Hand-over after the visit to the welding fabricator

They need a six-axis welding robot arm for small steel frames. People weld these by hand now, and seam quality drifts over a shift. They and two sister plants would take 300 arms a year.

What it must do:
- Payload 6 kg, reach 1400 mm. The torch's centre of mass lies up to 100 mm beyond the mounting face and 60 mm off its axis.
- Carry their 12 kg wire feeder on the arm, on four M8 screws at 100 × 70 mm. Its centre of mass is 80 mm above its feet.
- Serve tables on both sides: turn at least 140° each way from the front.
- Speed at least 130°/s on the three main axes and 220°/s on the three wrist axes.
- Repeat within ±0.1 mm.

What it must fit:
- Floor plates with four M16 on 320 × 300 mm and two 10 mm dowels, 320 mm apart and 104 mm behind the middle. The pedestal with its sockets may take 420 mm across and 460 mm front to back.
- Torch mount to ISO 9409-1-40-4-M6.
- Their own separate cabinet: 220 V, 4750 W of motors in all.
- 24 V and two signal lines each for feeder and torch, near the feeder.
- Mass at most 160 kg. It goes in by crane.

Conditions:
- Grinding dust and weld spatter all day.
- If power fails, the arm must not sink, and it must know its position when power returns.
- If control fails at full speed, waist, shoulder and elbow must be caught mechanically.
- Their fitters change the grease of those three joints in the cell. After a motor change they must find each axis's zero again without measuring equipment.

## Design

**1. What the arm has to hold**

I plan with estimated masses: upper arm 15 kg, elbow 14 kg, forearm 8 kg, wrist 2 kg, plus the 12 kg feeder and the 6 kg torch.

- Elbow: the masses beyond it, at their estimated centres, give 9.5 kg·m along the forearm and 7.2 kg·m across it, together 11.9. The hand adds 1.3. So 13.2 × 9.81 = 130 N·m.
- Shoulder, stretched out: (15 × 0.285 + 42 × 0.57 + 13.2) × 9.81 = 406 N·m.
- Bend and roll: (6 × 0.205 + 2 × 0.04) × 9.81 = 13 N·m.
- Flange: 6 × 0.06 × 9.81 = 3.5 N·m.

**2. Links: 570, 640 and 150 mm**

The shoulder stands 165 mm out from the waist axis and 420 mm up. The upper arm is 570 mm. The forearm runs 640 mm to the wrist centre, 150 mm above the elbow axis. Stretched, the wrist centre reaches 165 + 570 + √(640² + 150²) = 1392 mm. The tool face lies 96 mm further.

**3. The upper arm passes beside the waist motor**

An upper arm on the centre plane, held between two cheeks, needs a second shoulder bearing and blocks the space over the waist. I hang it on one side of the shoulder reducer instead. Its beam lies 74 to 136 mm from the centre plane, so the waist motor, 55 mm to each side, can stand on the waist axis. The price is a sideways load on the reducer's main bearings.

**4. Cables roll round a solid waist reducer**

A hollow waist reducer would let the cables rise through the middle, but it pushes the motor aside and adds a gear pair. I use a solid reducer. Six cables in a 31 mm guard spring roll in a loop round the column. Between the column's 84 mm radius and the 160 mm radius of the drum's mouth there are 76 mm for it, and 49 mm where it passes the reducer's flange. The drum becomes 349 mm wide, which the floor space allows.

**5. Wrist motors sit in the forearm**

Bend and flange motors behind the elbow would need nested shafts through the roll axis. Two flat 100 W motors fit crosswise in the forearm: from the near face to the inside of the far wall is 84 mm, and the motor is 78 mm long. Belts of 100 and 145 teeth drive the bend reducer and a cross shaft. A mitre pair then turns the flange's reducer, so bending also turns the flange and the controller must correct for it.

The wrist is solid. A hollow one would hide the torch hose but needs larger reducers; here the hose runs outside.

**6. Six drives**

| Axis | Motor, ratio | Needs | Rated / peak, N·m | Speed |
|---|---|---|---|---|
| Waist | 1800 W, 101 | acceleration only | 480 / 1400 | 163°/s |
| Shoulder | 1800 W, 121 | 406 | 412 / 1029 | 148°/s |
| Elbow | 750 W, 81 | 130 | 154 / 412 | 223°/s |
| Roll | 200 W, 75 | 13 | 25 / 56 | 250°/s |
| Bend | 100 W, 80 | 13 | 17 / 43 | 270°/s |
| Flange | 100 W, 50 | 3.5 | 7 / 23 | 337°/s |

The shoulder motor turns at 148 × 121 / 6 = 2985 rpm, below its 3500 limit. The large joints get cycloidal reducers with their own main bearings; the wrist gets strain wave gears for low play and mass. All motors have brakes and absolute encoders. Two lithium cells keep the encoder counts and are changed one at a time.

**7. Iron below the shoulder, aluminium above it**

Pedestal and turret are ductile iron: they need stiffness, and the shoulder does not lift their mass. Upper arm, elbow housing and forearm are A356. The upper arm's slimmest box is about 95 × 49 mm with 6 mm walls. Its section modulus is about 36,000 mm³, so the shoulder's full peak of 1029 N·m gives about 29 MPa. A crash stop is the harder case: up to 60 kN on a bumper 89.5 mm from the axis is 5.4 kN·m, or about 150 MPa if all of it reached this section. Not all of it does. The section lies 375 mm from the axis, and with the arm stretched a mass loads it by its distance from there, not from the axis: for the torch, 1423 mm out, that is 1048 / 1423 = 74%, and less for all that sits nearer. So about 110 MPa arrives at most. The upper arm is treated to T6, which yields at about 165 MPa when sand cast, and keeps its 6 mm walls.

**8. Catching a runaway**

Solid polyurethane bumpers stand 2° beyond the working ranges of waist, shoulder and elbow. For shoulder and elbow they sit on steel segments held by six of the reducer's case screws, so the stop needs no threads of its own in the casting. I estimate 200, 117 and 48 J at full speed with the torch's mass at the wrist centre; its real place, further out, adds to each. The bend axis has two domed bumpers. Roll and flange have no hard stop.

**9. Dust, grease and zero**

A lip on the drum runs in a groove under the turret. Lip seals close roll, bend and flange. Waist, shoulder and elbow have fill plugs, and drain pipes that end outside the castings.

A 3 mm pin in paired notches finds zero on waist, roll, bend and flange. Shoulder and elbow each take a 6 mm pin, through an ear into the upper arm.

**Making 300 a year**

- Large links and side covers: sand cast. Welding the pedestal would mean joining drum, column, connector box and stop post; steel dies are too much tooling for this volume. Castings get 1.2° draft on most walls and 2.5 mm of stock, and are milled only at seats and threads. The upper arm is treated to T6 before it is milled.
- Wrist body, end plate and bearing bridge: milled 6061.
- Shafts, collar, nose and flange: turned. The cross shaft, roll shaft, trunnion and tool flange are to be hardened where a seal runs.
- Lids and motor plates: laser-cut 4 mm steel.
- Two caps, over the elbow motor and the roll belt: moulded flame-retardant PC-ABS, because of spatter.
- Bought: motors, reducers, belts, bearings, seals, bumpers, connectors.

**Order of assembly**

1. Fit the lower harness bracket, shelf and bumpers to the pedestal, and the waist reducer to the turret.
2. Lower the turret and screw the reducer's output to the column from below. Add the waist motor.
3. Fit shoulder reducer, stop, motor and upper arm.
4. Build the elbow on a bench with its reducer and motor; screw it to the arm.
5. Fit the roll drive and collar, then the forearm, with a long driver through its neck.
6. Set the wrist in the fork; add reducer, trunnion, motors and belts.
7. Pull the cables through, close the covers, fill the grease, set the zeros.

In service the forearm comes off with the collar and the roll reducer, by 12 screws, once the roll pulley and the wrist's leads are free.

**Check against the brief**

- Payload 6 kg and feeder 12 kg: not yet met, and to be tested. On the estimated masses the shoulder has only 6 N·m in hand at full stretch, before the torch hose is counted, so the links must be weighed. Half a kilogram of hose at the wrist uses that up: the shoulder needs the waist's size of reducer, which takes some of the 20 kg left. Its 111 mm radius and the waist motor's 55 mm do not fit into the 165 mm between their axes, so the shoulder must also stand further out.
- Reach 1400 mm: met at the tool face, 1488 mm; the wrist centre ends 8 mm short, at 1392. The buyer has still to say which counts; if the wrist centre, the shoulder's move outward must bring the 8 mm.
- Turn 140° each way: met, 165°.
- Speeds: met; lowest main axis 148°/s for 130, lowest wrist axis 250°/s for 220.
- Repeatability ±0.1 mm: to be tested.
- Floor pattern: sizes met, 18 mm holes for M16 on 320 × 300 mm and two 10 mm dowel holes, 320 mm apart and 104 mm behind the middle. Both dowel holes are round: one must become a slot, as the dowels' spacing will vary a little from plate to plate.
- Torch mount: met, four M6 and a 6 mm dowel on a 40 mm circle, round a 25 mm recess.
- Feeder mount: met, four M8 on 100 × 70 mm.
- Pedestal space: met, 374 × 411 mm over the sockets, in 420 × 460.
- Cabinet: met, 220 V and 4750 W.
- Feeder and torch lines: met, two sockets on the elbow, each with 24 V and two lines.
- Mass 160 kg: not yet shown. The estimate is 140 kg as drawn; the shoulder's larger reducer adds 3.8 kg and the castings round it more, so the masses must be summed again.
- Crane: three M12 eye-bolt threads; balance to be tested at the first lift.
- Power failure: position met by cell-backed encoders, as two 2.4 Ah cells at 0.3 mA last 16,000 hours; all six motors have brakes, whose hold with feeder and torch is to be tested.
- Runaway: stops fitted on all three axes; to be tested at full speed. The waist's bumper is the same as the shoulder's but takes more energy, so its force can pass 60 kN. At 13.5 mm above the root of the iron post, 24 × 32 mm there, 60 kN alone give about 200 MPa, and soft ductile iron yields at about 250. The post has to be worked out again before that test.
- Dust and spatter: not yet met, and to be tested. The two arm cables hang in open loops at shoulder and elbow and will take spatter. Burnt through, the power cable bares 220 V and the signal cable cuts off the encoders, so both need silicone-coated glass sleeves that still let them bend and twist. The sleeves' width, their hold at the glands and the room for the thicker loops have still to be worked out.
- Grease: fill and drain ports on all three joints; shoulder and elbow drain at axis height, so how fully the old grease leaves is to be tested.
- Zeros: notches or pin holes on all six axes. The shoulder has a pin like the elbow's, because a scale of single degrees is read by eye, and a quarter of a degree misread puts the stretched wrist 5 mm off. The pin's accuracy is to be tested.
- Volume: 300 a year suits sand casting; not costed.

Other weak spots: the upper arm's far wall may hold a shrinkage void, so the first castings are cut open. Each tool flange is turned to suit its own bearing, and the two stay a pair.

Four changes are not in the model that follows: the shoulder's larger reducer, further out, the sleeves of the arm cables, a stronger post for the waist's bumpers and the slot for a floor dowel. Next, all before release:

1. Rework turret, shoulder and upper arm together, size the waist's post anew, make one floor dowel hole a slot, and sum the masses again.
2. Run the sleeved loops through full travel.
3. Try the shoulder's pin after a motor change.

design.py (build123d, millimetres) builds the pieces and their assembly, and ends with product, the parts list, where each made piece names the folder of its shop programs. Its other words: bodies: what moves as one, the first standing still; joins: how the copies of a body hold; joints: a tree, each at 0 in the pose drawn; couples: gears, screws, belts and cables; cables: drawn only; order: each copy with the way it comes from, and how far; show: about six seconds of the product at work; stands: false if it is held, hung or bolted down; mounted: what a wall, door or bench holds; carries: the load of its use; yearly: how many are made in a year; spec: the ratings, loads, sizes and flows of such a product; drives: what moves each axis; tools: tool points with their payload; tolerances: datums, sizes and fits that matter, by piece. Part 1 of 5:

FILE: design.py
"""Six-axis welding arm, 6 kg payload, 1400 mm reach: waist, shoulder, elbow, roll, bend and flange."""

import functools
import math
from bisect import bisect
from dataclasses import dataclass
from itertools import accumulate
from typing import NamedTuple

from build123d import *


# ---------------------------------------------------------------- axes
SHOULDER_OUT, SHOULDER_UP = 165, 420  # from the waist axis and the floor
UPPER_ARM = 570  # shoulder to elbow
ELBOW_OFFSET = 150  # elbow axis to roll axis
FOREARM = 640  # elbow to wrist centre
WRIST = 96  # wrist centre to tool face
WAIST_AT, SHOULDER_AT, ELBOW_AT, BEND_AT = -65, 28.5, 2, 30
WAIST_RANGE, SHOULDER_RANGE, ELBOW_RANGE, BEND_RANGE, OVERRUN = (-165, 165), (-95, 70), (-85, 75), (-115, 115), 2  # the controller's; the bumpers stand so far beyond

PX, PY, PZ = Vector(1, 0, 0), Vector(0, 1, 0), Vector(0, 0, 1)
NX, NY, NZ = -PX, -PY, -PZ
SHOULDER = Vector(-SHOULDER_OUT, 0, SHOULDER_UP)
FOOT = Rot(0, 0, -90 - WAIST_AT)  # pedestal: +y to its rear
TURRET = Location()
ARM = Location(SHOULDER) * Rot(0, SHOULDER_AT, 0) * Plane((0, 0, 0), PZ, PY).location  # upper arm: x along it, y to the rear, z outward
ELBOW = Location(SHOULDER) * Rot(0, SHOULDER_AT, 0) * Pos(0, 0, UPPER_ARM) * Rot(0, ELBOW_AT, 0)  # -x along the forearm
FORK = ELBOW * Pos(-FOREARM, 0, ELBOW_OFFSET)  # origin in the wrist centre
HAND = FORK * Rot(0, BEND_AT, 0) * Plane((0, 0, 0), PZ, NX).location  # wrist: z toward the tool, y along the bend axis

# ---------------------------------------------------------------- threads and shop standards
PITCH = {3: 0.5, 4: 0.7, 5: 0.8, 6: 1, 8: 1.25, 10: 1.5, 12: 1.75}
CLEAR = {3: 3.4, 4: 4.5, 5: 5.5, 6: 6.6, 8: 9, 10: 11, 12: 13.5}
HEAD = {3: (5.5, 2.5), 4: (7, 3), 5: (8.5, 4), 6: (10, 5), 8: (13, 6), 10: (16, 8), 12: (18, 10)}  # ISO 4762: head, key
DRILL_POINT = 140
SHEET = 4  # steel plates and lids
STOCK = 2.5  # left on a casting for machining
DRAFT = 1.2
LEAD = 0.5  # lead-in chamfer
EDGE_BREAK = 0.3  # the programs take it off the castings' cut edges
DOWEL_SLOT = 1  # the second dowel of a pair has this room along the line to the first
PLAY, LARGE_PLAY = 0.03, 0.08  # off a spigot that is pushed in by hand; off a cycloidal reducer's
GRIP, SMALL_GRIP = 0.02, 0.01  # off a bore that holds a bearing's outer ring, N7
CORD, CORD_GROOVE = 2, (2.7, 1.5)  # O-rings; their grooves, wide and deep
NIP = 0.15  # stays open beside a bearing's ring, so that the screws clamp it at any width it is sold in
NOTCH = 3  # zero notches: at zero a pin of this size lies in both
ZERO_PIN = 6  # goes through the turret's or the elbow's ear into the upper arm at zero
PLUG_THREAD, GLAND_THREAD = (10, 1), (16, 1.5)  # DIN 906 taper plug; cable gland
SCREW_PLUG_TAPER_D = 10  # thread's major diameter, midway along
SCREW_PLUG_TAPER_PITCH = 1  # thread pitch
SCREW_PLUG_TAPER_L = 8  # length
SCREW_PLUG_TAPER_S = 5  # hexagon socket across flats
SCREW_PLUG_TAPER_SOCKET = 4  # socket depth


class Servo(NamedTuple):
    frame: float
    flange: float
    stator: float  # lengths behind the flange's face
    brake: float
    length: float
    encoder: float  # diameter
    pilot: float
    pilot_h: float
    pcd: float
    m: int
    shaft: float
    shaft_l: float
    seal: float = 0  # bore of the O-ring in the flange's face


class Cycloidal(NamedTuple):
    od: float
    flange: float
    pcd: float
    m: int
    spigot: float
    front: float
    high: float  # output face above the seat
    output: float
    output_pcd: float
    output_m: int
    seal: float  # bore of the O-ring in the output face
    motor: float  # the motor's flange below the seat
    servo: Servo


SERVO_110 = Servo(110, 12, 115, 170, 205, 84, 95, 5, 130, 8, 19, 55, 100)
SERVO_80 = Servo(80, 8, 80, 116, 143, 62, 70, 3, 90, 6, 19, 35, 73)
SERVO_60 = Servo(60, 6, 50, 80, 100, 52, 50, 3, 70, 4, 11, 30)
SERVO_FLAT = Servo(60, 6, 34, 58, 78, 52, 50, 3, 70, 4, 8, 21)
CASE_SCREWS, OUTPUT_SCREWS, SPIGOT_L, OUTPUT_SEAT = 16, 8, 14, 4
WAIST_GEAR = Cycloidal(222, 22, 204, 8, 190, 184, 46, 150, 110, 12, 80, 103, SERVO_110)
SHOULDER_GEAR = Cycloidal(190, 24, 175, 8, 160, 150, 48, 128, 100, 10, 73, 64, SERVO_110)
ELBOW_GEAR = Cycloidal(145, 20, 135, 6, 124, 114, 40, 96, 72, 8, 50, 36, SERVO_80)
KEY_W, KEY_L, KEY_UP, KEY_END = 6, 25, 2.5, 2  # DIN 6885 key in a 19 shaft
GEAR_HUB, GEAR_STEM, GEAR_WEB = 30, 22, 10  # input gears
SHAFT_FLAT = 0.5  # under a set screw


class Plug(NamedTuple):
    thread: float
    foot: float  # from the motor's axis to its socket's root
    high: float  # and to the cable
    d: float
    reach: float


POWER_PLUG, ENCODER_PLUG, POWER_SOCKET_AT = Plug(25, 63, 126, 28, 68), Plug(20, 44, 105, 24, 40), 68  # low enough for the upper arm to pass over the waist motor's
LOW_PLUG = Plug(20, 44, 73, 20, 30)  # on the waist encoder, where the upper arm passes
WAIST_ENCODER_AT, WAIST_ENCODER_OUTLET = 42, (105, 60)  # where its socket points; its gland in the deck, radius and angle
MINI_PLUG_X, MINI_PLUG_H = 7, 9  # on the small motors
MOTOR_PLUG, CODER_PLUG = (11, 10), (12.5, 7)  # power and encoder: the one is too thick for the other's socket, the other too wide
USER_SOCKET, HARNESS_SOCKET, SOCKET_REAR = (16, 20, 16, 12), (20, 28, 23, 19), 12  # in the plate, flange, nose, height
HARNESS_SCREWS, HARNESS_NUT, HARNESS_PLUG_L = 21, 6.5, 58  # in the socket's square flange; where the plug begins and ends
GLAND_H, GLAND_KEY, GLAND_NUT = 23, 20, 3.5
BIG_BUMPER, SMALL_BUMPER, BUMPER_H, BUMPER_STUD = 25, 20, 15, (6, 8)  # solid polyurethane, struck on its face
PIPE_D, PIPE_HOLE, WAIST_PIPE, HUB_PIPE = 14, 18, 100, 75  # lead old grease to the outside
OUTPUT_WASHERS, STEM_WASHER = {10: (10.5, 25, 4), 8: (8.4, 21, 4)}, (4.3, 9, 0.8)  # DIN 7349, ISO 7089: on the aluminium they bear with 120, 105 and 150 MPa

# ---------------------------------------------------------------- pedestal
FOOT_X, FOOT_Y, FOOT_TOP, PAD, PAD_H = 374, 352, 14, 115, 4
FLOOR_TOP = 26  # inside the drum: it carries the column's tilting moment
ANCHOR_X, ANCHOR_Y, ANCHOR_D, FOOT_DOWEL = 320, 300, 18, (10, 104)
DRUM_D, DRUM_TOP_D, DRUM_H, DRUM_WALL, DRUM_LIP = 349, 341, 230, 8, 160
LIP_W, LIP_H, LIP_GROOVE = 4, 6, (157.5, 165.5, 6)  # labyrinth against dust: a lip on the drum in a groove of the turret
WAIST_SEAT = 222  # the waist reducer's flange on the turret
COLUMN_D, COLUMN_WALL, COLUMN_ROOF = 168, 10, 20
BOX_W, BOX_H, BOX_Z, BOX_Y, BOX_RIM = 210, 160, 108, 202, 18  # connector box
GASKET_T, GASKET_GAP = 1.5, 1.2  # as cut, and squeezed by a fifth
FLOOR_DRAINS = (196, 76)  # four holes
DRAIN_Z, DRAIN_AT, PORT_TAPPED = 163, 135, 11  # the waist's grease leaves beside the connector box; depth of a plug's thread
EARTH_BOSS_AT = 115  # on the floor of the drum
STOP_R, STOP_Z, POST, POST_TOP = 187.5, 243.5, (44, 178, 202), 258  # waist bumpers; their post: wide, from and to
WAIST_ZERO_AT = 135  # the notch in the drum's rim
HARNESS_R, HARNESS_H, GUARD_SPRING = 135, 32, 31  # the loop in the drum: radius, height over its bracket; the spring that holds its cables together
BRACKET_W, BRACKET_H, BRACKET_SPAN, BRACKET_TAB, BRACKET_SEAT = 42, 53, 24, 34, 29  # its screws and its tab in degrees round the waist
BRACKET_LOW_AT, BRACKET_HIGH_AT, BRACKET_T, BRACKET_GRIP = 39, -90, 4, 11
CONDUIT_THREAD, CONDUIT_HOLE, CONDUIT_KEY, CONDUIT_L, CONDUIT_NUT = (32, 1.5), 32.3, 36, 22, 5  # the glands that clamp the loop
SHELF_R, SHELF_SPAN, SHELF_SEAT, SHELF_T = (88, 156), (-5, 140), 171, 5  # the loop's upper run lies on it
SHELF_SCREWS = (98, (10, 65, 120))  # radius and angles

# ---------------------------------------------------------------- turret
DISC_D, DISC_LOW, DISC_TOP = 346, 232, 250
LUG_R, LUG_W = 197, 24
BRACKET_BOSS = (26, 5)  # round each screw of the upper bracket
LIFT_RING_Y, LIFT_DECK, LIFT_DISC, LIFT_BOSS = -26, (92, -12), (-60, 132), (30, 10)  # three M12 for eye bolts, round the centre of gravity
SHOULDER_PIN, SHOULDER_EAR = (102, 22), (14, 14, 4)  # the zero pin, up and to the rear from the shoulder's axis; its ear on the ring: wide, thick, and the y of its middle
DECK_D, DECK_TOP, DECK_WALL, DECK_FAR = 324, 295, 7, 57
RAMP_AT, RAMP_TOP, RAMP_FOOT = -32, 15, 50  # its edges' direction, and their distances from the waist axis
NECK_D, NECK_BORE, TABLE, TABLE_T = 84, 68, 111, 16  # the waist motor's table
RING_D, RING_RIM, RING_NEAR, RING_FLOOR, RING_PAD = 190, 8, -60, -35, 128
SHOULDER_SEAT = 14  # y of the shoulder reducer's flange
WALL_FAR, WALL_TOE, RIB_NEAR = 10, -150, -72
RIB_EDGE = ((-76, 447), (-33, 347), (66, DECK_TOP))
NICHE = ((-81, 375), (-81, 266), (-134, 266), (-182, 318))  # cable pocket under the ring
NICHE_FLOOR, WINDOW, WINDOW_D = -5, (-122, 289), 36
NICHE_WALL, NICHE_HOLE, NICHE_HOLE_D, NICHE_SLOT = 4, (-46, 280), 14, (-42, 304, 32, 16)  # toward the duct: for the shoulder's encoder cable, and over the deck for its power cable
ARM_OUTLETS = ((58, 122), (31, 135))  # glands in the deck
DECK_SLOT, DECK_SLOT_AT, DECK_SLOPE = (36, 16), (39, -49.5), 40  # the shoulder's power cable rises through it
WAIST_FILL, SHOULDER_FILL = (-52, 67), (56.25, -11)  # grease ports: x and y; angle round the ring and y

# ---------------------------------------------------------------- upper arm: x along it, front and rear edge, near and far face
ARM_MID, ARM_WALL = 108, 6
ARM_ROWS = [(x, front, rear, near, far, 6, ARM_MID) for x, front, rear, near, far in (
    (-88, -88, 88, 74, 136), (12, -88, 87, 74, 136), (50, -87, 71, 74, 136), (88, -85, 50, 74, 136), (135, -82, 40, 75, 135), (215, -78, 28, 78, 134),
    (300, -74, 21, 81, 133), (375, -72, 23, 84, 133), (437, -73, 29, 85, 134), (490, -74, 40, 86, 135), (525, -75, 56, 86, 136), (558, -76, 73, 86, 136), (644, -74, 74, 86, 136))]
ARM_ENDS = dict(start=(88, "z"), end=(74, "z"))
ELBOW_SEAT = 36  # y of the elbow reducer's flange
LID_SEAT, LID_RIM, LID_GLAND_AT = 140, 13, (48, 115)  # hub covers; their glands' circle and angle, so that the two loops never cross
GREASE_POCKET = (30, 5.5)  # behind the input gear
ARM_EARTH_AT = (24, 205)  # on the floor of the shoulder's hub
ZERO_PIN_R, EAR_W = 85, 20


class Stop(NamedTuple):
    """A steel segment under six case screws, in the sector that the arm never reaches; a lug on the arm meets a bumper at each of its ends."""
    gear: Cycloidal
    limits: tuple
    middle: float  # its direction on the reducer's seat
    bumper: float
    r: float  # of the bumpers' axes
    lug: float  # degrees to each side


SHOULDER_STOP = Stop(SHOULDER_GEAR, SHOULDER_RANGE, 90 + sum(SHOULDER_RANGE) / 2, BIG_BUMPER, 89.5, 18)
ELBOW_STOP = Stop(ELBOW_GEAR, ELBOW_RANGE, 270 - sum(ELBOW_RANGE) / 2, SMALL_BUMPER, 68.5, 15)
STOP_SCREWS, STOP_SEAT = 6, 10


class Hub(NamedTuple):
    x: float
    stop: Stop
    seat: float  # where the reducer's output lies
    side: float  # the arm's near face
    floor: float
    mouth: float
    lug: tuple  # its direction, and how far out it reaches
    pad: tuple  # for the zero: middle and size


HUBS = (Hub(0, SHOULDER_STOP, SHOULDER_SEAT + SHOULDER_GEAR.high, ARM_ROWS[0][3], 18, 130, (0, 95), (105, SHOULDER_PIN[1], 18, 16)),
        Hub(UPPER_ARM, ELBOW_STOP, ELBOW_SEAT + ELBOW_GEAR.high, ARM_ROWS[-1][3], 13, 98, (180, 79), (-82, 0, 26, 28)))

# ---------------------------------------------------------------- elbow
CASE_R, CASE_DROP, CASE_FRONT, CASE_REAR, CASE_WALL = 55, 35, -127, 47, 6
FRONT_WALL, REAR_WALL = 14, 10
BARREL_D, BARREL_NEAR, BARREL_BORE, ELBOW_RING = 130, -62, 106, 152
GUSSET_Y, GUSSET_FLOOR, GUSSET_WEB = 40, -9, 12
GUSSET_POCKET = ((-101, 70), (-44, 58), (-74, 2))
FEEDER_X, FEEDER_Y, FEEDER_TOP, FEEDER_D = (-95, 5), 35, 206, 18
SIDE_AT, SIDE, SIDE_Y, SIDE_SCREWS = (-40, 138), 72, 58, 60  # the square side plates
USER_SOCKETS = ((-51, 126), (-25, 151))
HARNESS_SOCKETS = ((-24, 148), (-56, 148))  # power, signal
PORT_AT = (-97, ELBOW_OFFSET)
ELBOW_FILL = (5, 11)  # grease port behind the ring: angle and y
CAP_D, CAP_TOP_D, CAP_H, CAP_PCD, CAP_WALL, CAP_FOOT = 122, 106, 88, 114, 2.5, 4
HOOD_H, HOOD_R, HOOD_WALL = 50, 34, 2.5
HOOD_BLEND = HOOD_WALL / 2  # inside, where the screws' wells meet the wall
HOOD_SCREWS = [(s * y, z) for s in (1, -1) for y, z in ((32, 182), (38, 87))]
COLLAR_D, COLLAR_L = 100, 65

# strain wave unit 20 with hollow shaft
ROLL_OD, ROLL_FLANGE, ROLL_PCD, ROLL_BODY, ROLL_DEPTH, ROLL_HIGH = 95, 8, 85, 74, 25.5, 19
ROLL_OUT, ROLL_OUT_PCD, ROLL_BORE, ROLL_IN, ROLL_IN_PCD, ROLL_IN_END = 62, 46, 21, 34, 27.5, 31.5
ROLL_SHAFT_D, ROLL_SHAFT_L, ROLL_BEARING_AT = 55, 51, 25  # from the unit's output face
GUARD_D, GUARD_WALL, GUARD_END = 14, 1, 78
GUARD_BUSH = (10.6, 15, 1.5, 6)  # bore, collar, its thickness, length in the tube
SLEEVE_D, SLEEVE_WALL, SLEEVE_L = 28, 1, 133  # stands round the roll input shaft and keeps the leads off it
LEAD_D, LEAD_CLAMP, LEAD_CLAMP_Z, LEAD_CLAMP_SCREWS, LEAD_PITCH = 4, (46, 17, 10), ELBOW_OFFSET + 33, 37, 5  # holds the wrist's four leads at the rear wall
QUILL_D, QUILL_BORE, QUILL_FLANGE, QUILL_END = 20, 16, 5, 77  # roll input shaft
BRIDGE_T, BRIDGE_D, BRIDGE_FEET, BRIDGE_DOWELS = 10, 40, 70, 48
PLATE_SLOT = 4  # a motor plate's travel to tighten its belt
ROLL_PLATE_SCREWS = [(s * 39, up) for s in (1, -1) for up in (1, 21)]  # across and up from the motor's axis
ROLL_PULLEY_AT = 58

# ---------------------------------------------------------------- forearm, from the wrist centre toward the elbow
FORK_R, FORK_L, FORK_Y, FORK_WALL, FORK_SIDE = 55, 282, 46, 6, 8
GAP_Y, GAP_X, ACCESS_D = 36.5, 72, 60
BEND_BUMPER_Y = -16  # two domed bumpers on the floor of the gap, beside the blanking plug
STEM_D, STEM_END, STEM_SPIGOT, STEM_FLANGE, STEM_BORE = 76, 446, 3, 8, 36
STEM_TIP_D, STEM_TIP_L = 72, 3  # machined where it turns between the heads of the collar's screws
FORK_WINDOWS, FORK_WINDOW_H = ((84, 220, NY), (84, 220, PY), (236, 308, NY)), 64  # from, to and side
CLIP_X = 258  # the leads' clip on the far wall
P_CLIP_D, P_CLIP_W, P_CLIP_T, P_CLIP_LINER, P_CLIP_BEND, P_CLIP_HOLE, P_CLIP_HX, P_CLIP_END = 9, 12, 0.8, 1.5, 1.5, 5.3, 13, 19  # bundle, band, rubber, legs
P_CLIP_RUN, P_CLIP_ARC, P_CLIP_WIDE = 5, 283, 14.4  # the rubber: straight, round the loop, wide
COVER_H, COVER_BEVEL, COVER_WALL, COVER_SEAT, COVER_SEAM, COVER_PCR = 27, 12, 4, 16, 57, 46
END_PCD = 91
END_DOWEL, END_DOWEL_DEPTH = 4, 9
WRIST_PLATE, WRIST_PLATE_SCREWS = (66, 88), ((-22, 38), (22, 38), (0, -38))
WRIST_PULLEY_AT = 52

# ---------------------------------------------------------------- wrist, along the bend axis (y) and toward the tool (z)
BODY_R, BODY_Y, BODY_FACE, BODY_SPIGOT, CHAMBER_D, CHAMBER_END = 42, 34.5, 38.5, 1.8, 46, 12
BEND_OD, BEND_FLANGE, BEND_PCD, BEND_RING, BEND_RING_PCD, BEND_L, BEND_SEAT = 74, 16, 68, 61, 54, 25, 26  # flat strain wave unit 17
TRUNNION_PILOT, TRUNNION_FLANGE, TRUNNION_PCD, TRUNNION_D, TRUNNION_SEAT, TRUNNION_END = 24, 46, 37, 25, 29, 50.5
RETAINER_D, RETAINER_FLANGE, RETAINER_PCD, RETAINER_T, SUPPORT_AT = 50, 68, 59, 4, 42
MITRE_TEETH, MITRE_FACE, MITRE_HUB, MITRE_BORE, MITRE_BACK, MITRE_SCREW = 20, 4.5, 16, 6, 21, 17  # module 1
PINION_D, INNER_BEARING, NOSE_BEARING, CROSS_BEARING = 8, 24, 33, 43  # mitre shafts and their bearings
CLIP_GROOVE = (16.8, 1.1)  # DIN 472, 16 x 1
CIRCLIP_W, CIRCLIP_EYE = 2.1, 1.3  # inverted ring JV 16: its lugs point outward, away from the turning inner ring
CUP_OD, CUP_W, CUP_PCD, CUP_PD, CUP_DEPTH, CUP_BORE, CUP_BOSS_PCD, CUP_BOSS_T, CUP_SEAT = 50, 6, 44, 35.56, 18.5, 11, 17, 3, 50  # cup set 14
CUP_PIN, CUP_PIN_L, CUP_PIN_PCD, CUP_PIN_SUNK = 3, 10, 18.5, 5  # six M4 grip with 25 N m when greasy; two spring pins bear 14 more in reversal and shear at 58
SPRING_PIN_WALL, SPRING_PIN_CHAMFER, SPRING_PIN_SLOT = 0.6, 0.6, 0.36  # ISO 8752, as fitted: it takes up the pitch error between flexspline and flange
NOSE_D, NOSE_END, NOSE_PCD, NOSE_BORE = 68, 78, 62, 38
SEAL_RING_D, SEAL_RING_T, SEAL_RING_PCD, SPACER_T = 56, 6, 48, 2.5
JOURNAL_NIP = 0.02  # the flange's journal is finished so much shorter than its measured inner ring
FLANGE_D, FLANGE_T, FLANGE_PCD, FLANGE_RECESS, FLANGE_DOWEL, FLANGE_NECK = 50, 11.5, 40, (25, 5), 6, 30  # ISO 9409-1-40-4-M6
FLANGE_HOLES = 8  # deep, and blind: no screw or dowel of a tool reaches the seal ring

# bore, outside, width
B_688, B_6804, B_6805, B_6811, B_CROSSED = (8, 16, 5), (20, 32, 7), (25, 37, 7), (55, 72, 9), (25, 41, 8)
ROLL_SEAL, BEND_SEAL, FLANGE_SEAL, CROSS_SEAL, DUST_SEAL = (55, 72, 8), (25, 32, 4), (30, 37, 4), (10, 16, 4), (BEND_OD, 82, 4)

# ---------------------------------------------------------------- belts, HTD 3M
BELT_PITCH, BELT_BACK, BELT_LAND = 3, 0.8, 0.38
BELT_TOOTH = ((0.35, 1.15), (0.65, 0.94), (0.88, 0.55), (1.1, 0))


class Pulley(NamedTuple):
    teeth: int
    bore: float
    hub: float
    hub_l: float
    belt: float
    m: int


class Belt(NamedTuple):
    teeth: int
    driven: Pulley
    motor: Pulley


WRIST_PULLEY = Pulley(22, 8, 16, 6, 6, 3)
ROLL_BELT = Belt(62, Pulley(36, QUILL_D, 30, 7, 9, 4), Pulley(24, SERVO_60.shaft, 20, 7, 9, 4))
BEND_BELT, FLANGE_BELT = Belt(100, WRIST_PULLEY, WRIST_PULLEY), Belt(145, WRIST_PULLEY, WRIST_PULLEY)

# ---------------------------------------------------------------- connector plate, across and down from its middle
INLETS, INLET, INLET_CUT, INLET_SCREWS = (-62, -14), (43, 117), (35, 82), (32, 103)  # heavy connector, size 16 B
EARTH_AT, EARTH_WASHER = (10.5, -52), (4.3, 9, 0.5)
HATCH_AT, HATCH, HATCH_WINDOW, HATCH_SCREWS = (52, 0), (78, 128), (60, 116), (68, 80)  # carries the cells and their board, placed from its middle
HOLDER_AT, HOLDER, HOLDER_SCREWS, CELL, CELL_AT = (0, 27), (41, 58, 13), ((0, 15), (0, -15)), (14.5, 50.5), (11, 10)
BOARD_AT, BOARD, BOARD_SCREWS, BOARD_T, STANDOFF_H = (0, -31), (56, 44), (47, 35), 1.6, 8


# ---------------------------------------------------------------- features

LOW, HIGH = (Align.CENTER, Align.CENTER, Align.MIN), (Align.CENTER, Align.CENTER, Align.MAX)


def facing(at, up):
    """The plane through at that looks up; its x is the piece's x, or its y where it looks along x."""
    return Plane(Vector(at), PY if abs(up.X) > 0.9 else PX, up)


def polar(r, angle):
    return r * math.cos(math.radians(angle)), r * math.sin(math.radians(angle))


def circle(d, n, start=0):
    return [polar(d / 2, start + 360 * k / n) for k in range(n)]


def corners(w, h):
    return [(a * w / 2, b * h / 2) for a, b in ((1, 1), (-1, 1), (-1, -1), (1, -1))]


def outline(plane, w, h=None, r=None):
    """A circle, a slot or a rectangle with round corners."""
    h, r = h or w, r or min(w, h or w) / 2
    with BuildSketch(plane) as sketch:
        if w == h == 2 * r:
            Circle(r)
        elif min(w, h) == 2 * r:
            SlotOverall(max(w, h), 2 * r, rotation=90 * (h > w))
        else:
            RectangleRounded(w, h, r)
    return sketch.sketch


def polygon(plane, points):
    """Corners (x, y), or (x, y, radius) where one is rounded."""
    with BuildSketch(plane) as sketch:
        turn = sum(a[0] * b[1] - a[1] * b[0] for a, b in zip(points, [*points[1:], points[0]]))
        Polygon(*[p[:2] for p in points[:: 1 if turn > 0 else -1]], align=None)
        for x, y, r in (p for p in points if len(p) > 2):
            fillet(sketch.vertices().sort_by_distance((x, y, 0))[0], r)
    return sketch.sketch


def sector(plane, inner, outer, start, end):
    """Part of a ring, between two angles."""
    with BuildSketch(plane) as sketch:
        Circle(outer)
        Circle(inner, mode=Mode.SUBTRACT)
        Polygon((0, 0), *[polar(2 * outer, start + (end - start) * k / 3) for k in range(4)], align=None, mode=Mode.INTERSECT)
    return sketch.sketch


def outward(angle, r, z):
    """The plane that looks away from the z axis at that angle, radius and height."""
    return Plane((*polar(r, angle), z), PZ, (*polar(1, angle), 0))


def turn(points, on=Plane.XY, mode=Mode.ADD):
    """Revolves a section of (radius, height) about a plane's normal."""
    revolve(polygon(Plane(on.origin, on.x_dir, -on.y_dir), points), Axis(on.origin, on.z_dir), mode=mode)


def steps(start, *lands, inside=False):
    """A turned contour from start along +z through lands (diameter, end); every outside corner is chamfered."""
    points, way = [], -1 if inside else 1
    for k, (d, end) in enumerate(lands):
        r = d / 2
        before, after = ((way * (d - lands[i][0]) / 2 if 0 <= i < len(lands) else 1) for i in (k - 1, k + 1))
        c = [min(LEAD, side / 2) for side in (before, after)]
        points += [(r - way * c[0], start), (r, start + c[0])] if before > 0 else [(r, start)]
        points += [(r, end - c[1]), (r - way * c[1], end)] if after > 0 else [(r, end)]
        start = end
    return points


def lathe(outside, inside=None):
    turn(outside + (inside or [(0, outside[0][1]), (0, outside[-1][1])])[::-1])


@dataclass
class Holes:
    face: Plane
    points: list

    def seats(self, above=0):
        """Where the heads of screws lie that go into these holes."""
        return [self.face.location * Pos(x, y, above) for x, y in self.points]

    def sink(self, section):
        with BuildPart(mode=Mode.PRIVATE) as tool:
            turn([(0, section[0][1]), *section])
        add([at * tool.part.solid() for at in self.seats()], mode=Mode.SUBTRACT)


def drill_point(d):
    return d / 2 / math.tan(math.radians(DRILL_POINT / 2))


@dataclass
class Drilled(Holes):
    d: float
    depth: float
    blind: bool = False
    ream: bool = False
    spot: float = 0  # a flat seat of this diameter, cut down to the face
    above: float = 0  # how far metal may stand over the face
    cone: float = 0  # countersink

    def cut(self):
        r = self.d / 2
        mouth = [(self.spot / 2, self.above), (self.spot / 2, 0), (r, 0)] if self.spot else [(self.cone / 2, 0), (r, r - self.cone / 2)] if self.cone else [(r, self.above)]
        self.sink([*mouth, (r, -self.depth), (0, -self.depth - drill_point(self.d) * self.blind)])


@dataclass
class Oblong(Holes):
    """A dowel's slot, H7 wide, that points to the middle of its face."""
    d: float
    depth: float
    blind: bool = False

    def sketch(self):
        at = self.seats()[0].position
        return outline(Plane(at, at - self.face.origin, self.face.z_dir), self.d + DOWEL_SLOT, self.d)

    def cut(self):
        extrude(self.sketch(), self.depth, -self.face.z_dir, mode=Mode.SUBTRACT)


@dataclass
class Spotted(Holes):
    d: float
    above: float
    banked: bool = False  # its wall leans out at 45 degrees

    def cut(self):
        self.sink([(self.d / 2 + self.above * self.banked, self.above), (self.d / 2, 0), (0, 0)])


@dataclass
class Tapped(Holes):
    m: float
    depth: float
    through: bool = False
    pitch: float = 0
    drilled: float = 0  # where the core hole goes on past the thread

    def __post_init__(self):
        self.pitch = self.pitch or PITCH[self.m]
        self.core = math.ceil((self.m - self.pitch) * 10 - 1e-6) / 10
        self.drilled = self.drilled or self.depth + 2.5 * self.pitch

    def cut(self):
        r, core = self.m / 2, self.core / 2
        end = [(r, -self.depth - 2 * self.pitch), (0, -self.depth - 2 * self.pitch)] if self.through else [(r, -self.depth), (core, -self.depth), (core, -self.drilled), (0, -self.drilled - drill_point(self.core))]
        self.sink([(r, 0), *end])


@dataclass
class Faced:
    """All that stands over a face, inside an outline, is milled away."""
    face: Plane
    w: float
    h: float = 0
    r: float = 0
    hole: float = 0  # what is left out in the middle
    above: float = STOCK + 0.5
    clear: bool = False  # nothing stands round it

    def cut(self):
        area = outline(self.face, self.w, self.h, self.r)
        extrude(area - outline(self.face, self.hole) if self.hole else area, self.above, self.face.z_dir, mode=Mode.SUBTRACT)


@dataclass
class Bored(Holes):
    d: float
    depth: float
    cored: float = 0  # the opening that is there before
    fit: bool = True  # H7, with a lead-in

    def cut(self):
        r = self.d / 2
        self.sink([*([(r + LEAD, 0), (r, -LEAD)] if self.fit else [(r, 0)]), (r, -self.depth), (0, -self.depth)])


@dataclass
class Slotted:
    """One pass of an end mill along the x of a face."""
    face: Plane
    start: float
    end: float
    d: float
    above: float

    def cut(self):
        extrude(outline(self.face.shift_origin(self.face.from_local_coords(((self.start + self.end) / 2, 0))), self.end - self.start + self.d, self.d), self.above, self.face.z_dir, mode=Mode.SUBTRACT)


MIDDLE = [(0, 0)]


def notch(face, angle, start, depth, length=6):
    """A zero notch that runs outward from start."""
    return Slotted(Plane(face.location * Rot(0, 0, angle)).offset(-depth), start + NOTCH / 2, start + length, NOTCH, depth + 1)


def bumper_thread(face):
    m, stud = BUMPER_STUD
    return Tapped(face, MIDDLE, m, stud + 1, drilled=stud + 2.6)


def grease_port(face, drilled):
    return Tapped(face, MIDDLE, PLUG_THREAD[0], PORT_TAPPED, pitch=PLUG_THREAD[1], drilled=drilled)


def machine(features):
    for feature in features.values():
        feature.cut()


def edges_at(part, **where):
    """The edges that lie wholly at the given x, y or z."""
    return part.edges().filter_by(lambda e: all(abs(getattr(end, axis.upper()) - v) < 0.01 for axis, v in where.items() for end in (e @ 0, e @ 0.37, e @ 1)))


def belt_centres(belt):
    r1, r2 = (p.teeth * BELT_PITCH / math.tau for p in (belt.driven, belt.motor))
    b = belt.teeth * BELT_PITCH - math.pi * (r1 + r2)
    return (b + math.sqrt(b * b - 8 * (r1 - r2) ** 2)) / 4


# ---------------------------------------------------------------- lofted bodies

def section(x, y0, y1, z0, z1, n, mid, slope, side):
    """The outline across X at x: y0 to y1 wide at height mid, z0 to z1 high. n: 2 an ellipse, 3 full, 6 nearly square; (above, below) if they differ. Both halves lean in from mid by slope, the draft."""
    y, half, edges = (y0 + y1) / 2, (y1 - y0) / 2, []
    for high, power in zip((z1 - mid, z0 - mid), n if isinstance(n, tuple) else (n, n)):
        if abs(high) < 1e-6:
            edges.append(Edge.make_line((x, y1, mid), (x, y0, mid)))
            continue
        lean = min(slope * abs(high), 0.6 * half)
        turns = [k * math.pi / 400 for k in range(401)]
        rise = [abs(math.sin(t)) ** (2 / power) if 0 < k < 400 else 0 for k, t in enumerate(turns)]
        fine = [Vector(x, y + (half - lean * r) * math.copysign(abs(math.cos(t)) ** (2 / power), math.cos(t)), mid + high * r) for t, r in zip(turns, rise)]
        run = [0, *accumulate((b - a).length for a, b in zip(fine, fine[1:]))]
        spots = [(bisect(run, s := run[-1] * k / 12) - 1, s) for k in range(1, 12)]
        points = [fine[0], *(fine[i] + (fine[i + 1] - fine[i]) * ((s - run[i]) / (run[i + 1] - run[i])) for i, s in spots), fine[-1]]
        ways = [Vector(0, -lean, way * high).normalized() * (run[-1] / 12) for way in (1, -1)]
        edges.append(Edge.make_spline(points, ways, parameters=list(range(13)), scale=False))
    return Wire([edges[side < 0], Edge.make_line((x, y0, mid), (x, y1, mid))] if side else edges)


def rounded(s, depth, how):
    """Rows that close the end s over depth: a "dome", a barrel about "y" or "z" (which narrows at its tip, for draft), or "flat" with an edge of that radius."""
    x, y0, y1, z0, z1, n, mid = s
    y, out = (y0 + y1) / 2, []
    for f in (0.12, 0.2, 0.3, 0.4, 0.5, 0.6, 0.7, 0.8, 0.87, 0.93, 0.97, 0.99, 1):
        fy, fz = {"dome": (f, f), "y": (1, f), "z": (f, 1 - (1 - f) ** 4 * 1.3), "flat": (1, 1)}[how]
        edge = abs(depth) * (1 - f) * (how == "flat")
        out.append((x + depth * (1 - math.sqrt(1 - f * f)), y + (y0 - y) * fy + edge, y + (y1 - y) * fy - edge, mid + (z0 - mid) * fz + edge, mid + (z1 - mid) * fz - edge, n, mid))
    return out


def even(rows):
    """Rows at even steps, on curves that pass through the given ones and never overshoot them: a loft through uneven sections bulges."""
    flat = [(*r[:5], *(r[5] if isinstance(r[5], tuple) else (r[5], r[5])), r[6]) for r in rows]
    steps = [math.hypot(b[0] - a[0], max(abs(v - u) for u, v in zip(a[1:5], b[1:5]))) for a, b in zip(flat, flat[1:])]
    rates = [[(v - u) / h for u, v in zip(a, b)] for a, b, h in zip(flat, flat[1:], steps)]
    slopes = [rates[0], *([2 * p * q / (p + q) if p * q > 0 else 0 for p, q in zip(a, b)] for a, b in zip(rates, rates[1:])), rates[-1]]
    out, count = [], min(max(round(sum(steps) / 15), 20), 40)
    for i in range(count):
        s, k = i * sum(steps) / (count - 1), 0
        while k < len(steps) - 1 and s > steps[k]:
            s, k = s - steps[k], k + 1
        t, h = s / steps[k], steps[k]
        r = [(1 + 2 * t) * (1 - t) ** 2 * a + t * (1 - t) ** 2 * h * p + t * t * (3 - 2 * t) * b + t * t * (t - 1) * h * q for a, b, p, q in zip(flat[k], flat[k + 1], slopes[k], slopes[k + 1])]
        out.append((*r[:5], (r[5], r[6]), r[7]))
    return out


def laid(rows, wall, start, end, past):
    rows = [(*r[:5], r[5] if len(r) > 5 else 2.5, r[6] if len(r) > 6 else (r[3] + r[4]) / 2) for r in rows]
    if wall:
        slope = lambda k, i: (rows[min(k + 1, len(rows) - 1)][i] - rows[max(k - 1, 0)][i]) / (rows[min(k + 1, len(rows) - 1)][0] - rows[max(k - 1, 0)][0])
        rows = [(r[0], *(r[i] + wall * math.hypot(1, slope(k, i)) * (1 if i % 2 else -1) for i in range(1, 5)), *r[5:]) for k, r in enumerate(rows)]
    for way, how in ((1, start), (-1, end)):
        first, rest = (rows[0], rows[1:]) if way > 0 else (rows[-1], rows[-2::-1])
        first = (first[0] + way * (wall if how else -past * bool(wall)), *first[1:])
        rows = ((rounded(first, way * max(how[0] - wall, 1), how[1]) if how else [first]) + rest)[::way]
    return even(rows)


def body(rows, wall=0.0, start=None, end=None, side=0, past=1.0, draft=1.5, at=Plane.XY):
    """A smooth solid along X through rows (x, y0, y1, z0, z1, n, mid); n and mid may be left off; mid = z0 (a flat bottom) is for solid bodies with square or dome ends only.
    start, end: (depth, "dome", "y", "z" or "flat") closes that end inside the first or last x, round or with an edge radius, and the next row lies further in than depth; None cuts it square and leaves it open.
    With wall: the room inside, which runs past an open end. side: 1 or -1 gives only what lies above or below mid; a room then reaches 1 past it, so that a half shell is the one less the other. at: where X, Y and Z lie."""
    rows = [(*r[:6], r[6] - side * bool(wall)) for r in laid(rows, wall, start, end, past)]
    near = [(rows[max(k - 1, 0)], rows[min(k + 1, len(rows) - 1)]) for k in range(len(rows))]
    steep = [min(math.hypot(1, max(abs(b[1] - a[1]), abs(b[2] - a[2])) / (b[0] - a[0])), 4) for a, b in near]
    return Solid.make_loft([at * section(*r, math.tan(math.radians(draft)) * s, side) for r, s in zip(rows, steep)])


# ---------------------------------------------------------------- pedestal

WAIST_OUT = WAIST_SEAT - WAIST_GEAR.high
COLUMN_TOP = WAIST_OUT + OUTPUT_SEAT
PANEL_FACE = facing((0, BOX_Y, BOX_Z), PY)
PANEL_SCREWS = [*corners(BOX_W - BOX_RIM, BOX_H - BOX_RIM), (0, (BOX_H - BOX_RIM) / 2), (0, (BOX_RIM - BOX_H) / 2)]


def bracket_screws(at):
    return [polar(HARNESS_R, at + k * BRACKET_SPAN) for k in (-1, 0, 1)]


def flipped(points):
    return [(x, -y) for x, y in points]


def post_flank(sense):
    """The seat of a bumper, which the turret's lug meets squarely. The waist brings 200 J and more, so its force can pass the 60 kN of the shoulder's like bumper; 60 kN give about 200 MPa in the post."""
    return Plane(Rot(0, 0, 90 + sense * (180 - WAIST_RANGE[1] - OVERRUN)) * facing((STOP_R, -sense * (LUG_W / 2 + BUMPER_H), STOP_Z), PY * sense).location)


def flank_cut(flank, d=20):
    return Slotted(Plane(flank.origin + flank.z_dir * d / 2 - PZ * (STOP_Z - DRUM_H), flank.x_dir, PZ), -11, 24, d, POST_TOP + 1 - DRUM_H)


FLOOR_BOSSES = [*bracket_screws(BRACKET_LOW_AT), polar(HARNESS_R, EARTH_BOSS_AT)]
SHELF_LUGS = [polar(SHELF_SCREWS[0], angle) for angle in SHELF_SCREWS[1]]
FLANKS, LIP_TOP = dict(left=post_flank(1), right=post_flank(-1)), DRUM_H + LIP_H
DRUM_PORT = outward(DRAIN_AT, (DRUM_D - (DRUM_D - DRUM_TOP_D) * DRAIN_Z / DRUM_H) / 2 + 0.5, DRAIN_Z)
PEDESTAL_CUTS = dict(
    pads=Faced(facing((0, 0, 0), NZ), FOOT_X + 2, FOOT_Y + 2, 1, clear=True),
    anchor_holes=Drilled(facing((0, 0, 0), NZ), corners(ANCHOR_X, ANCHOR_Y), ANCHOR_D, FOOT_TOP),
    dowel_holes=Drilled(facing((0, 0, 0), NZ), [(s * ANCHOR_X / 2, -FOOT_DOWEL[1]) for s in (1, -1)], FOOT_DOWEL[0], FOOT_TOP, ream=True),
    output_screws=Drilled(facing((0, 0, WAIST_OUT - COLUMN_ROOF), NZ), circle(WAIST_GEAR.output_pcd, OUTPUT_SCREWS, 180 / OUTPUT_SCREWS), CLEAR[12], COLUMN_ROOF + OUTPUT_SEAT, spot=21, above=3),
    floor_drains=Drilled(facing((0, 0, FLOOR_TOP), PZ), corners(*FLOOR_DRAINS), CLEAR[8], FLOOR_TOP + STOCK),
    sump=Spotted(facing((0, 0, DRAIN_Z - 5), PZ), MIDDLE, 12, WAIST_OUT - DRAIN_Z + 5),
    pipe_hole=Drilled(DRUM_PORT, MIDDLE, PIPE_HOLE, DRUM_WALL + 2),
    drain=grease_port(outward(DRAIN_AT, COLUMN_D / 2 + 1, DRAIN_Z), COLUMN_D / 2 - 2),
    bracket_screws=Drilled(facing((0, 0, BRACKET_SEAT - BRACKET_GRIP), NZ), flipped(bracket_screws(BRACKET_LOW_AT)), CLEAR[5], BRACKET_GRIP + STOCK, spot=10, above=BRACKET_SEAT - BRACKET_GRIP),
    lip=Faced(facing((0, 0, LIP_TOP), PZ), DRUM_TOP_D + 4, hole=2 * DRUM_LIP - 16),
    rim=Faced(facing((0, 0, DRUM_H), PZ), 2 * (DRUM_LIP + LIP_W + 12), hole=2 * (DRUM_LIP + LIP_W), above=LIP_H + 0.5),
    zero_notch=notch(facing((0, 0, DRUM_H), PZ), WAIST_ZERO_AT, DRUM_LIP + LIP_W + 2, 3),
    **{f"{name}_flank": flank_cut(flank) for name, flank in FLANKS.items()},
    shelf_seat=Faced(facing((0, 0, SHELF_SEAT), PZ), 2 * SHELF_R[0] + 44, hole=2 * SHELF_R[0] - 4),
    shelf_screws=Tapped(facing((0, 0, SHELF_SEAT), PZ), SHELF_LUGS, 5, 9),
    column=Faced(facing((0, 0, COLUMN_TOP), PZ), COLUMN_D + 4, hole=WAIST_GEAR.output - 20),
    output_seat=Bored(facing((0, 0, COLUMN_TOP), PZ), MIDDLE, WAIST_GEAR.output, OUTPUT_SEAT),
    bosses=Spotted(facing((0, 0, BRACKET_SEAT), PZ), FLOOR_BOSSES, 25, STOCK + 1),
    earth=Tapped(facing((0, 0, BRACKET_SEAT), PZ), FLOOR_BOSSES[-1:], 4, 9),
    **{f"{name}_bumper": bumper_thread(flank) for name, flank in FLANKS.items()},
    panel_face=Faced(PANEL_FACE, BOX_W + 2, BOX_H + 2, 1, clear=True),
    panel_screws=Tapped(PANEL_FACE, PANEL_SCREWS, 5, 10),
)


@functools.cache
def pedestal_casting():
    r, top, inner, roof = DRUM_D / 2, DRUM_TOP_D / 2, COLUMN_D / 2 - COLUMN_WALL, WAIST_OUT - COLUMN_ROOF - 1.5
    with BuildPart() as casting:
        extrude(outline(Plane.XY.offset(PAD_H), FOOT_X, FOOT_Y, 6), FOOT_TOP - PAD_H, taper=DRAFT)
        fillet(edges_at(casting, z=FOOT_TOP), 1)
        for x, y in corners(FOOT_X - PAD, FOOT_Y - PAD):
            extrude(outline(facing((x, y, PAD_H), NZ), PAD, PAD, 6), PAD_H + STOCK, taper=DRAFT)
        turn([(0, FOOT_TOP), (r, FOOT_TOP), (top, DRUM_H - 5, 9), (top - 4.5, LIP_TOP + STOCK), (0, LIP_TOP + STOCK)])
        with BuildPart(mode=Mode.PRIVATE) as blend:  # of the drum into the foot
            turn([(0, FOOT_TOP - 1), (r + 12, FOOT_TOP - 1), (r + 12, FOOT_TOP - 0.2), (r - 0.3, FOOT_TOP + 0.2, 10), (r - 1, FOOT_TOP + 14), (0, FOOT_TOP + 14)])
            extrude(outline(Plane.XY, FOOT_X - 2.6, FOOT_Y - 2.6, 6), DRUM_H, mode=Mode.INTERSECT)
        add(blend.part)
        extrude(outline(PANEL_FACE.offset(STOCK), BOX_W, BOX_H, 12), -BOX_Y / 2)  # connector box
        wide, inner_y, outer_y = POST
        extrude(outline(facing((0, outer_y - 25, BOX_Z), PZ), wide, 50, 3), DRUM_H - 2 - BOX_Z)  # post of the waist bumpers
        extrude(outline(facing((0, (inner_y + outer_y) / 2, DRUM_H - 2), PZ), wide - 2, outer_y - inner_y, 3), POST_TOP + 2 - DRUM_H)
        turn([(COLUMN_D / 2 + 4, FLOOR_TOP, 6), (r - DRUM_WALL, FLOOR_TOP, 6), (top - DRUM_WALL, DRUM_H - 14, 6), (DRUM_LIP, DRUM_H - 8), (DRUM_LIP, LIP_TOP + 5), (0, LIP_TOP + 5),
              (0, WAIST_OUT + STOCK), (WAIST_GEAR.output / 2 - 4, WAIST_OUT + STOCK), (WAIST_GEAR.output / 2 - 3, COLUMN_TOP + STOCK), (COLUMN_D / 2, COLUMN_TOP + STOCK)], mode=Mode.SUBTRACT)  # room for the harness
        turn([(0, 0), (inner + 5, 0), (inner, roof, 6), (0, roof)], mode=Mode.SUBTRACT)
        extrude(outline(PANEL_FACE.offset(STOCK), BOX_W - 2 * BOX_RIM, BOX_H - 2 * BOX_RIM, 10), -BOX_Y / 2.4, mode=Mode.SUBTRACT)
        extrude(outline(PANEL_FACE.offset(-15), BOX_W - 2 * DRUM_WALL, BOX_H - 2 * DRUM_WALL, 8), -BOX_Y / 3, mode=Mode.SUBTRACT)
        with Locations(*[(x, y, FLOOR_TOP) for x, y in FLOOR_BOSSES]):
            Cone(11.5, 11, BRACKET_SEAT + STOCK - FLOOR_TOP, align=LOW)
        for angle in SHELF_SCREWS[1]:  # lugs of the shelf
            root, tip, seat = COLUMN_D / 2 - 2, SHELF_SCREWS[0] + 8, SHELF_SEAT + STOCK
            extrude(polygon(Plane.XZ.rotated((0, 0, angle)), [(root, seat), (tip, seat), (tip, seat - 16, 4), (root, seat - 34)]), 8, both=True)
    return casting.part


def make_pedestal():
    with BuildPart() as pedestal:
        add(pedestal_casting())
        machine(PEDESTAL_CUTS)
    return pedestal.part


# ---------------------------------------------------------------- turret

TABLE_TOP = WAIST_SEAT + WAIST_GEAR.motor
OUTLETS = ((0, POWER_PLUG.high), polar(*WAIST_ENCODER_OUTLET), *ARM_OUTLETS)
WAIST_FACE, TABLE_FACE = facing((0, 0, WAIST_SEAT), NZ), facing((0, 0, TABLE_TOP), PZ)
SHOULDER_FACE = facing(SHOULDER + PY * SHOULDER_SEAT, PY)
LIFTS = dict(ring=facing(SHOULDER + (0, LIFT_RING_Y, RING_D / 2 - 1.5), PZ), deck=facing((*LIFT_DECK, DECK_TOP - 1.5), PZ), disc=facing((*LIFT_DISC, DISC_TOP + LIFT_BOSS[1]), PZ))
EAR_TOP, NICHE_PORT = facing(SHOULDER + (SHOULDER_PIN[1], SHOULDER_EAR[2], SHOULDER_PIN[0] + 7), PZ), facing((NICHE[0][0], *NICHE_HOLE), NX)
SHOULDER_WEB = RING_FLOOR + 14  # floor of the grease chamber
PAD_FACE = facing(SHOULDER + PY * (SHOULDER_SEAT - SHOULDER_GEAR.motor), NY)


def case_screws(stop):
    """They lie evenly about the middle of the stop."""
    return circle(stop.gear.pcd, CASE_SCREWS, case_turn(stop))


def case_turn(stop):
    return stop.middle - 180 * (STOP_SCREWS - 1) / CASE_SCREWS

TURRET_CUTS = dict(
    waist_seat=Faced(WAIST_FACE, WAIST_GEAR.od + 10, hole=WAIST_GEAR.spigot - 12),
    underside=Faced(facing((0, 0, DISC_LOW), NZ), 2 * LUG_R + 6, hole=WAIST_GEAR.od + 4),
    groove=Faced(facing((0, 0, DISC_LOW + LIP_GROOVE[2]), NZ), 2 * LIP_GROOVE[1], hole=2 * LIP_GROOVE[0], above=LIP_GROOVE[2] + 0.5),
    zero_notch=notch(facing((0, 0, DISC_LOW), NZ), 90 - WAIST_ZERO_AT, LIP_GROOVE[1] + 2.5, 3),
    waist_spigot=Bored(WAIST_FACE, MIDDLE, WAIST_GEAR.spigot, SPIGOT_L + 1, WAIST_GEAR.spigot - 10),
    waist_case_screws=Tapped(WAIST_FACE, circle(WAIST_GEAR.pcd, CASE_SCREWS), 8, 16),
    table=Faced(TABLE_FACE, TABLE + 1, TABLE + 1, 10),
    waist_pilot=Bored(TABLE_FACE, MIDDLE, SERVO_110.pilot, SERVO_110.pilot_h + 1, NECK_BORE),
    waist_motor_screws=Tapped(TABLE_FACE, circle(SERVO_110.pcd, 4, 45), 8, TABLE_T, True),
    bracket_screws=Drilled(facing((0, 0, DISC_LOW + BRACKET_GRIP), PZ), bracket_screws(BRACKET_HIGH_AT), CLEAR[5], BRACKET_GRIP, spot=12, above=DISC_TOP + BRACKET_BOSS[1] + 1 - DISC_LOW - BRACKET_GRIP),
    gland_seats=Spotted(facing((0, 0, DECK_TOP - 1.5), PZ), OUTLETS, 25, 2.5),
    gland_holes=Tapped(facing((0, 0, DECK_TOP - 1.5), PZ), OUTLETS, GLAND_THREAD[0], DECK_WALL, True, GLAND_THREAD[1]),
    **{f"{name}_eye_seat": Spotted(face, MIDDLE, LIFT_BOSS[0] + 2, STOCK + 1, banked=name == "ring") for name, face in LIFTS.items()},
    **{f"{name}_eye_bolt": Tapped(face, MIDDLE, 12, 21, drilled=24) for name, face in LIFTS.items()},
    zero_hole=Drilled(facing(SHOULDER + (SHOULDER_PIN[1], SHOULDER_EAR[2] + SHOULDER_EAR[1] / 2, SHOULDER_PIN[0]), PY), MIDDLE, ZERO_PIN, SHOULDER_EAR[1] + 1, ream=True, above=1),
    motor_pad=Faced(PAD_FACE, RING_PAD + 3, RING_PAD + 3, 24, hole=SERVO_110.pilot - 10),
    shoulder_pilot=Bored(PAD_FACE, MIDDLE, SERVO_110.pilot, SHOULDER_WEB - PAD_FACE.origin.Y + 0.5, SERVO_110.pilot - 8),
    shoulder_motor_screws=Tapped(PAD_FACE, circle(SERVO_110.pcd, 4, 45), 8, 16),
    shoulder_seat=Faced(SHOULDER_FACE, RING_D + 4, hole=SHOULDER_GEAR.spigot - 12),
    shoulder_spigot=Bored(SHOULDER_FACE, MIDDLE, SHOULDER_GEAR.spigot, SPIGOT_L + 1, SHOULDER_GEAR.spigot - 10),
    shoulder_case_screws=Tapped(SHOULDER_FACE, case_screws(SHOULDER_STOP), 8, 19),
    waist_fill=Tapped(facing((*WAIST_FILL, DISC_TOP), PZ), MIDDLE, PLUG_THREAD[0], PORT_TAPPED, True, PLUG_THREAD[1]),
    shoulder_fill=grease_port(Plane(SHOULDER + PY * SHOULDER_FILL[1], PY, PX.rotate(Axis.Y, -SHOULDER_FILL[0])).offset(RING_D / 2 + 0.5), 23),
)


def side(y):
    """The plane x, z at y, looking toward the near side."""
    return facing((0, y, 0), NY)


def deck(wall):
    """The raised cable duct behind the shoulder, with its ramp; with wall, the room inside it."""
    r, top, foot = DECK_D / 2 - wall, DECK_TOP - wall, DISC_TOP - 5 * (not wall)
    lean = (RAMP_FOOT - RAMP_TOP) / (DECK_TOP - DISC_TOP)
    with BuildPart(mode=Mode.PRIVATE) as duct:
        turn([(0, foot), (r, foot), (r - 1.5, top, 4), (0, top)])
        ramp = Plane((0, 0, 0), (*polar(1, RAMP_AT - 90), 0), (*polar(1, RAMP_AT + 180), 0))
        extrude(polygon(ramp, [(RAMP_TOP - 1.3 * wall - 5 * lean, DECK_TOP + 5), (RAMP_FOOT - 1.3 * wall + 10 * lean, DISC_TOP - 10), (DECK_D, DISC_TOP - 10), (DECK_D, DECK_TOP + 5)]), DECK_D, both=True, mode=Mode.SUBTRACT)
        extrude(polygon(Plane.XY, [(wall - 40, DECK_D), (-DECK_D, DECK_D), (-DECK_D, 0), (wall - 40, 0)]), TABLE_TOP, mode=Mode.SUBTRACT)
        near, front = RING_NEAR - 2 * (not wall), NICHE[0][0] + NICHE_WALL
        extrude(polygon(Plane.XY.offset(foot), [(front, near), (RIB_EDGE[2][0], near), (RIB_EDGE[2][0], DECK_FAR - wall), (front + wall, DECK_FAR - wall, 10), (front + wall, NICHE_FLOOR), (front, NICHE_FLOOR - wall - 1)][: 6 if wall else 4]), top - foot)
    return duct.part


@functools.cache
def turret_casting():
    r, ring, low = DISC_D / 2, RING_D / 2, DISC_LOW - STOCK
    axis, back = facing(SHOULDER, PY), SHOULDER.X + ring - 1.5
    with BuildPart() as casting:
        turn([(0, WAIST_SEAT - STOCK), (WAIST_GEAR.od / 2 + 1, WAIST_SEAT - STOCK), (WAIST_GEAR.od / 2 + 1.5, low), (r, low), (r - 0.5, DISC_TOP, 4), (0, DISC_TOP)])
        extrude(outline(facing((20 - LUG_R, 0, low), PZ), 40, LUG_W, 2), DISC_TOP + 2 - low, taper=DRAFT)  # stop lug
        for points, (d, high) in ((bracket_screws(BRACKET_HIGH_AT), BRACKET_BOSS), ([LIFT_DISC], (LIFT_BOSS[0], LIFT_BOSS[1] + STOCK))):
            with Locations(*[(x, y, DISC_TOP) for x, y in points]):
                Cone(d / 2 + 1, d / 2 - 0.5, high, align=LOW)
        add(deck(0))
        tangent = polar(ring - 1.5, 225)
        toe = SHOULDER.Z + tangent[1] - (WALL_TOE - SHOULDER.X - tangent[0])
        with BuildPart(mode=Mode.PRIVATE) as wall:  # carries the ring
            extrude(polygon(side(WALL_FAR), [(back, SHOULDER.Z), (SHOULDER.X + tangent[0], SHOULDER.Z + tangent[1]), (WALL_TOE, toe, 16), (WALL_TOE, DISC_TOP - 5), (back, DISC_TOP - 5)]), WALL_FAR - RING_NEAR)
            fillet(wall.edges().filter_by(lambda e: abs(e.center().Y - WALL_FAR) < 0.01 and e.center().X < WALL_TOE + 1 and e.center().Z < SHOULDER.Z - 30), 4)
        add(wall.part)
        turn([(0, RING_NEAR), (ring - 1, RING_NEAR, 3), (ring + 0.5, SHOULDER_SEAT + STOCK), (0, SHOULDER_SEAT + STOCK)], axis)
        with BuildPart(mode=Mode.PRIVATE) as rib:
            with BuildSketch(side(RING_NEAR)):
                with BuildLine():
                    ThreePointArc(*RIB_EDGE)
                    Polyline(RIB_EDGE[2], (RIB_EDGE[2][0], DISC_TOP - 5), (RIB_EDGE[0][0] - 2, DISC_TOP - 5), (RIB_EDGE[0][0] - 2, RIB_EDGE[0][1]), RIB_EDGE[0])
                make_face()
            extrude(amount=30)
            extrude(polygon(Plane.YZ, [(RIB_NEAR + 2, SHOULDER.Z + ring), (RIB_NEAR - 1, DISC_TOP + 0.2, 14), (RIB_NEAR - 16, DISC_TOP - 0.2), (RIB_NEAR - 16, DISC_TOP - 10), (RIB_NEAR - 30, DISC_TOP - 10), (RIB_NEAR - 30, SHOULDER.Z + ring)]), r, both=True, mode=Mode.SUBTRACT)
            extrude(polygon(Plane.XY, [(RIB_EDGE[0][0] - 3, RING_NEAR - 0.5), (RIB_EDGE[0][0] + 54, RING_NEAR - 26), (RIB_EDGE[0][0] + 54, RING_NEAR - 40), (RIB_EDGE[0][0] - 3, RING_NEAR - 40)]), SHOULDER.Z + ring, mode=Mode.SUBTRACT)
        add(rib.part)
        add(deck(DECK_WALL), mode=Mode.SUBTRACT)
        with BuildSketch(Plane.XY.offset(low)):  # the duct's mouth toward the drum
            Circle(DECK_D / 2 - DECK_WALL - 2)
            Circle(WAIST_GEAR.od / 2 + 1.5, mode=Mode.SUBTRACT)
            Polygon((0, 0), polar(DISC_D, -27), polar(DISC_D, 40), polar(DISC_D, 100), align=None, mode=Mode.INTERSECT)
        extrude(amount=DISC_TOP + 1 - low, mode=Mode.SUBTRACT)
        extrude(outline(facing((*DECK_SLOT_AT, DECK_TOP), PZ), *DECK_SLOT), -DECK_WALL, mode=Mode.SUBTRACT)  # cable slot under the table
        turn([(0, DISC_TOP - 1), (NECK_D / 2, DISC_TOP - 1), (NECK_D / 2, TABLE_TOP - TABLE_T - 6), (NECK_D / 2 + 8, TABLE_TOP - TABLE_T + 2), (0, TABLE_TOP - TABLE_T + 2)])
        extrude(outline(TABLE_FACE.offset(-TABLE_T), TABLE, TABLE, 11), TABLE_T + STOCK)
        roof = WAIST_SEAT + SPIGOT_L + 3
        turn([(0, WAIST_SEAT - 5), (WAIST_GEAR.spigot / 2 - STOCK, WAIST_SEAT - 5), (WAIST_GEAR.spigot / 2 - STOCK - 0.5, roof, 2), (NECK_BORE / 2, roof, 4), (NECK_BORE / 2, TABLE_TOP + 5), (0, TABLE_TOP + 5)], mode=Mode.SUBTRACT)  # grease chamber
        with BuildPart(mode=Mode.PRIVATE) as cup:  # the recess round the motor's pad
            turn([(0, RING_NEAR - 1), (ring - RING_RIM, RING_NEAR - 1), (ring - RING_RIM - 3, RING_FLOOR, 5), (0, RING_FLOOR)], axis)
            extrude(outline(PAD_FACE.offset(STOCK), RING_PAD, RING_PAD, 24), -30, taper=-3, mode=Mode.SUBTRACT)
        add(cup.part, mode=Mode.SUBTRACT)
        core, spigot = SERVO_110.pilot / 2 - STOCK, SHOULDER_GEAR.spigot / 2 - STOCK
        turn([(0, RING_NEAR), (core, RING_NEAR), (core, SHOULDER_WEB), (spigot - 2, SHOULDER_WEB, 6), (spigot, SHOULDER_SEAT + 5), (0, SHOULDER_SEAT + 5)], axis, Mode.SUBTRACT)  # grease chamber
        with BuildSketch(side(NICHE_FLOOR)) as niche:
            Polygon(*NICHE[::-1], align=None)
            with Locations((SHOULDER.X, SHOULDER.Z)):
                Circle(ring + 2, mode=Mode.SUBTRACT)
            fillet(niche.vertices(), 5)
        extrude(amount=NICHE_FLOOR - RING_NEAR + 1, mode=Mode.SUBTRACT)
        extrude(outline(facing((WINDOW[0], NICHE_FLOOR, WINDOW[1]), PY), WINDOW_D), SHOULDER_SEAT - NICHE_FLOOR, mode=Mode.SUBTRACT)
        extrude(outline(NICHE_PORT, NICHE_HOLE_D), -NICHE_WALL, mode=Mode.SUBTRACT)
        extrude(outline(facing((NICHE[0][0], *NICHE_SLOT[:2]), PX), *NICHE_SLOT[2:]), 13, mode=Mode.SUBTRACT)
        for name in ("ring", "deck"):  # bosses round the threads of the eye bolts
            with Locations(LIFTS[name].offset(-3)):
                Cone(11, 12.5, 27, align=HIGH)
        extrude(outline(EAR_TOP, *SHOULDER_EAR[:2], 3), ring - 8 - SHOULDER_PIN[0] - 7, taper=-DRAFT)  # ear for the zero pin
    return casting.part


def make_turret():
    with BuildPart() as turret:
        add(turret_casting())
        machine(TURRET_CUTS)
    return turret.part
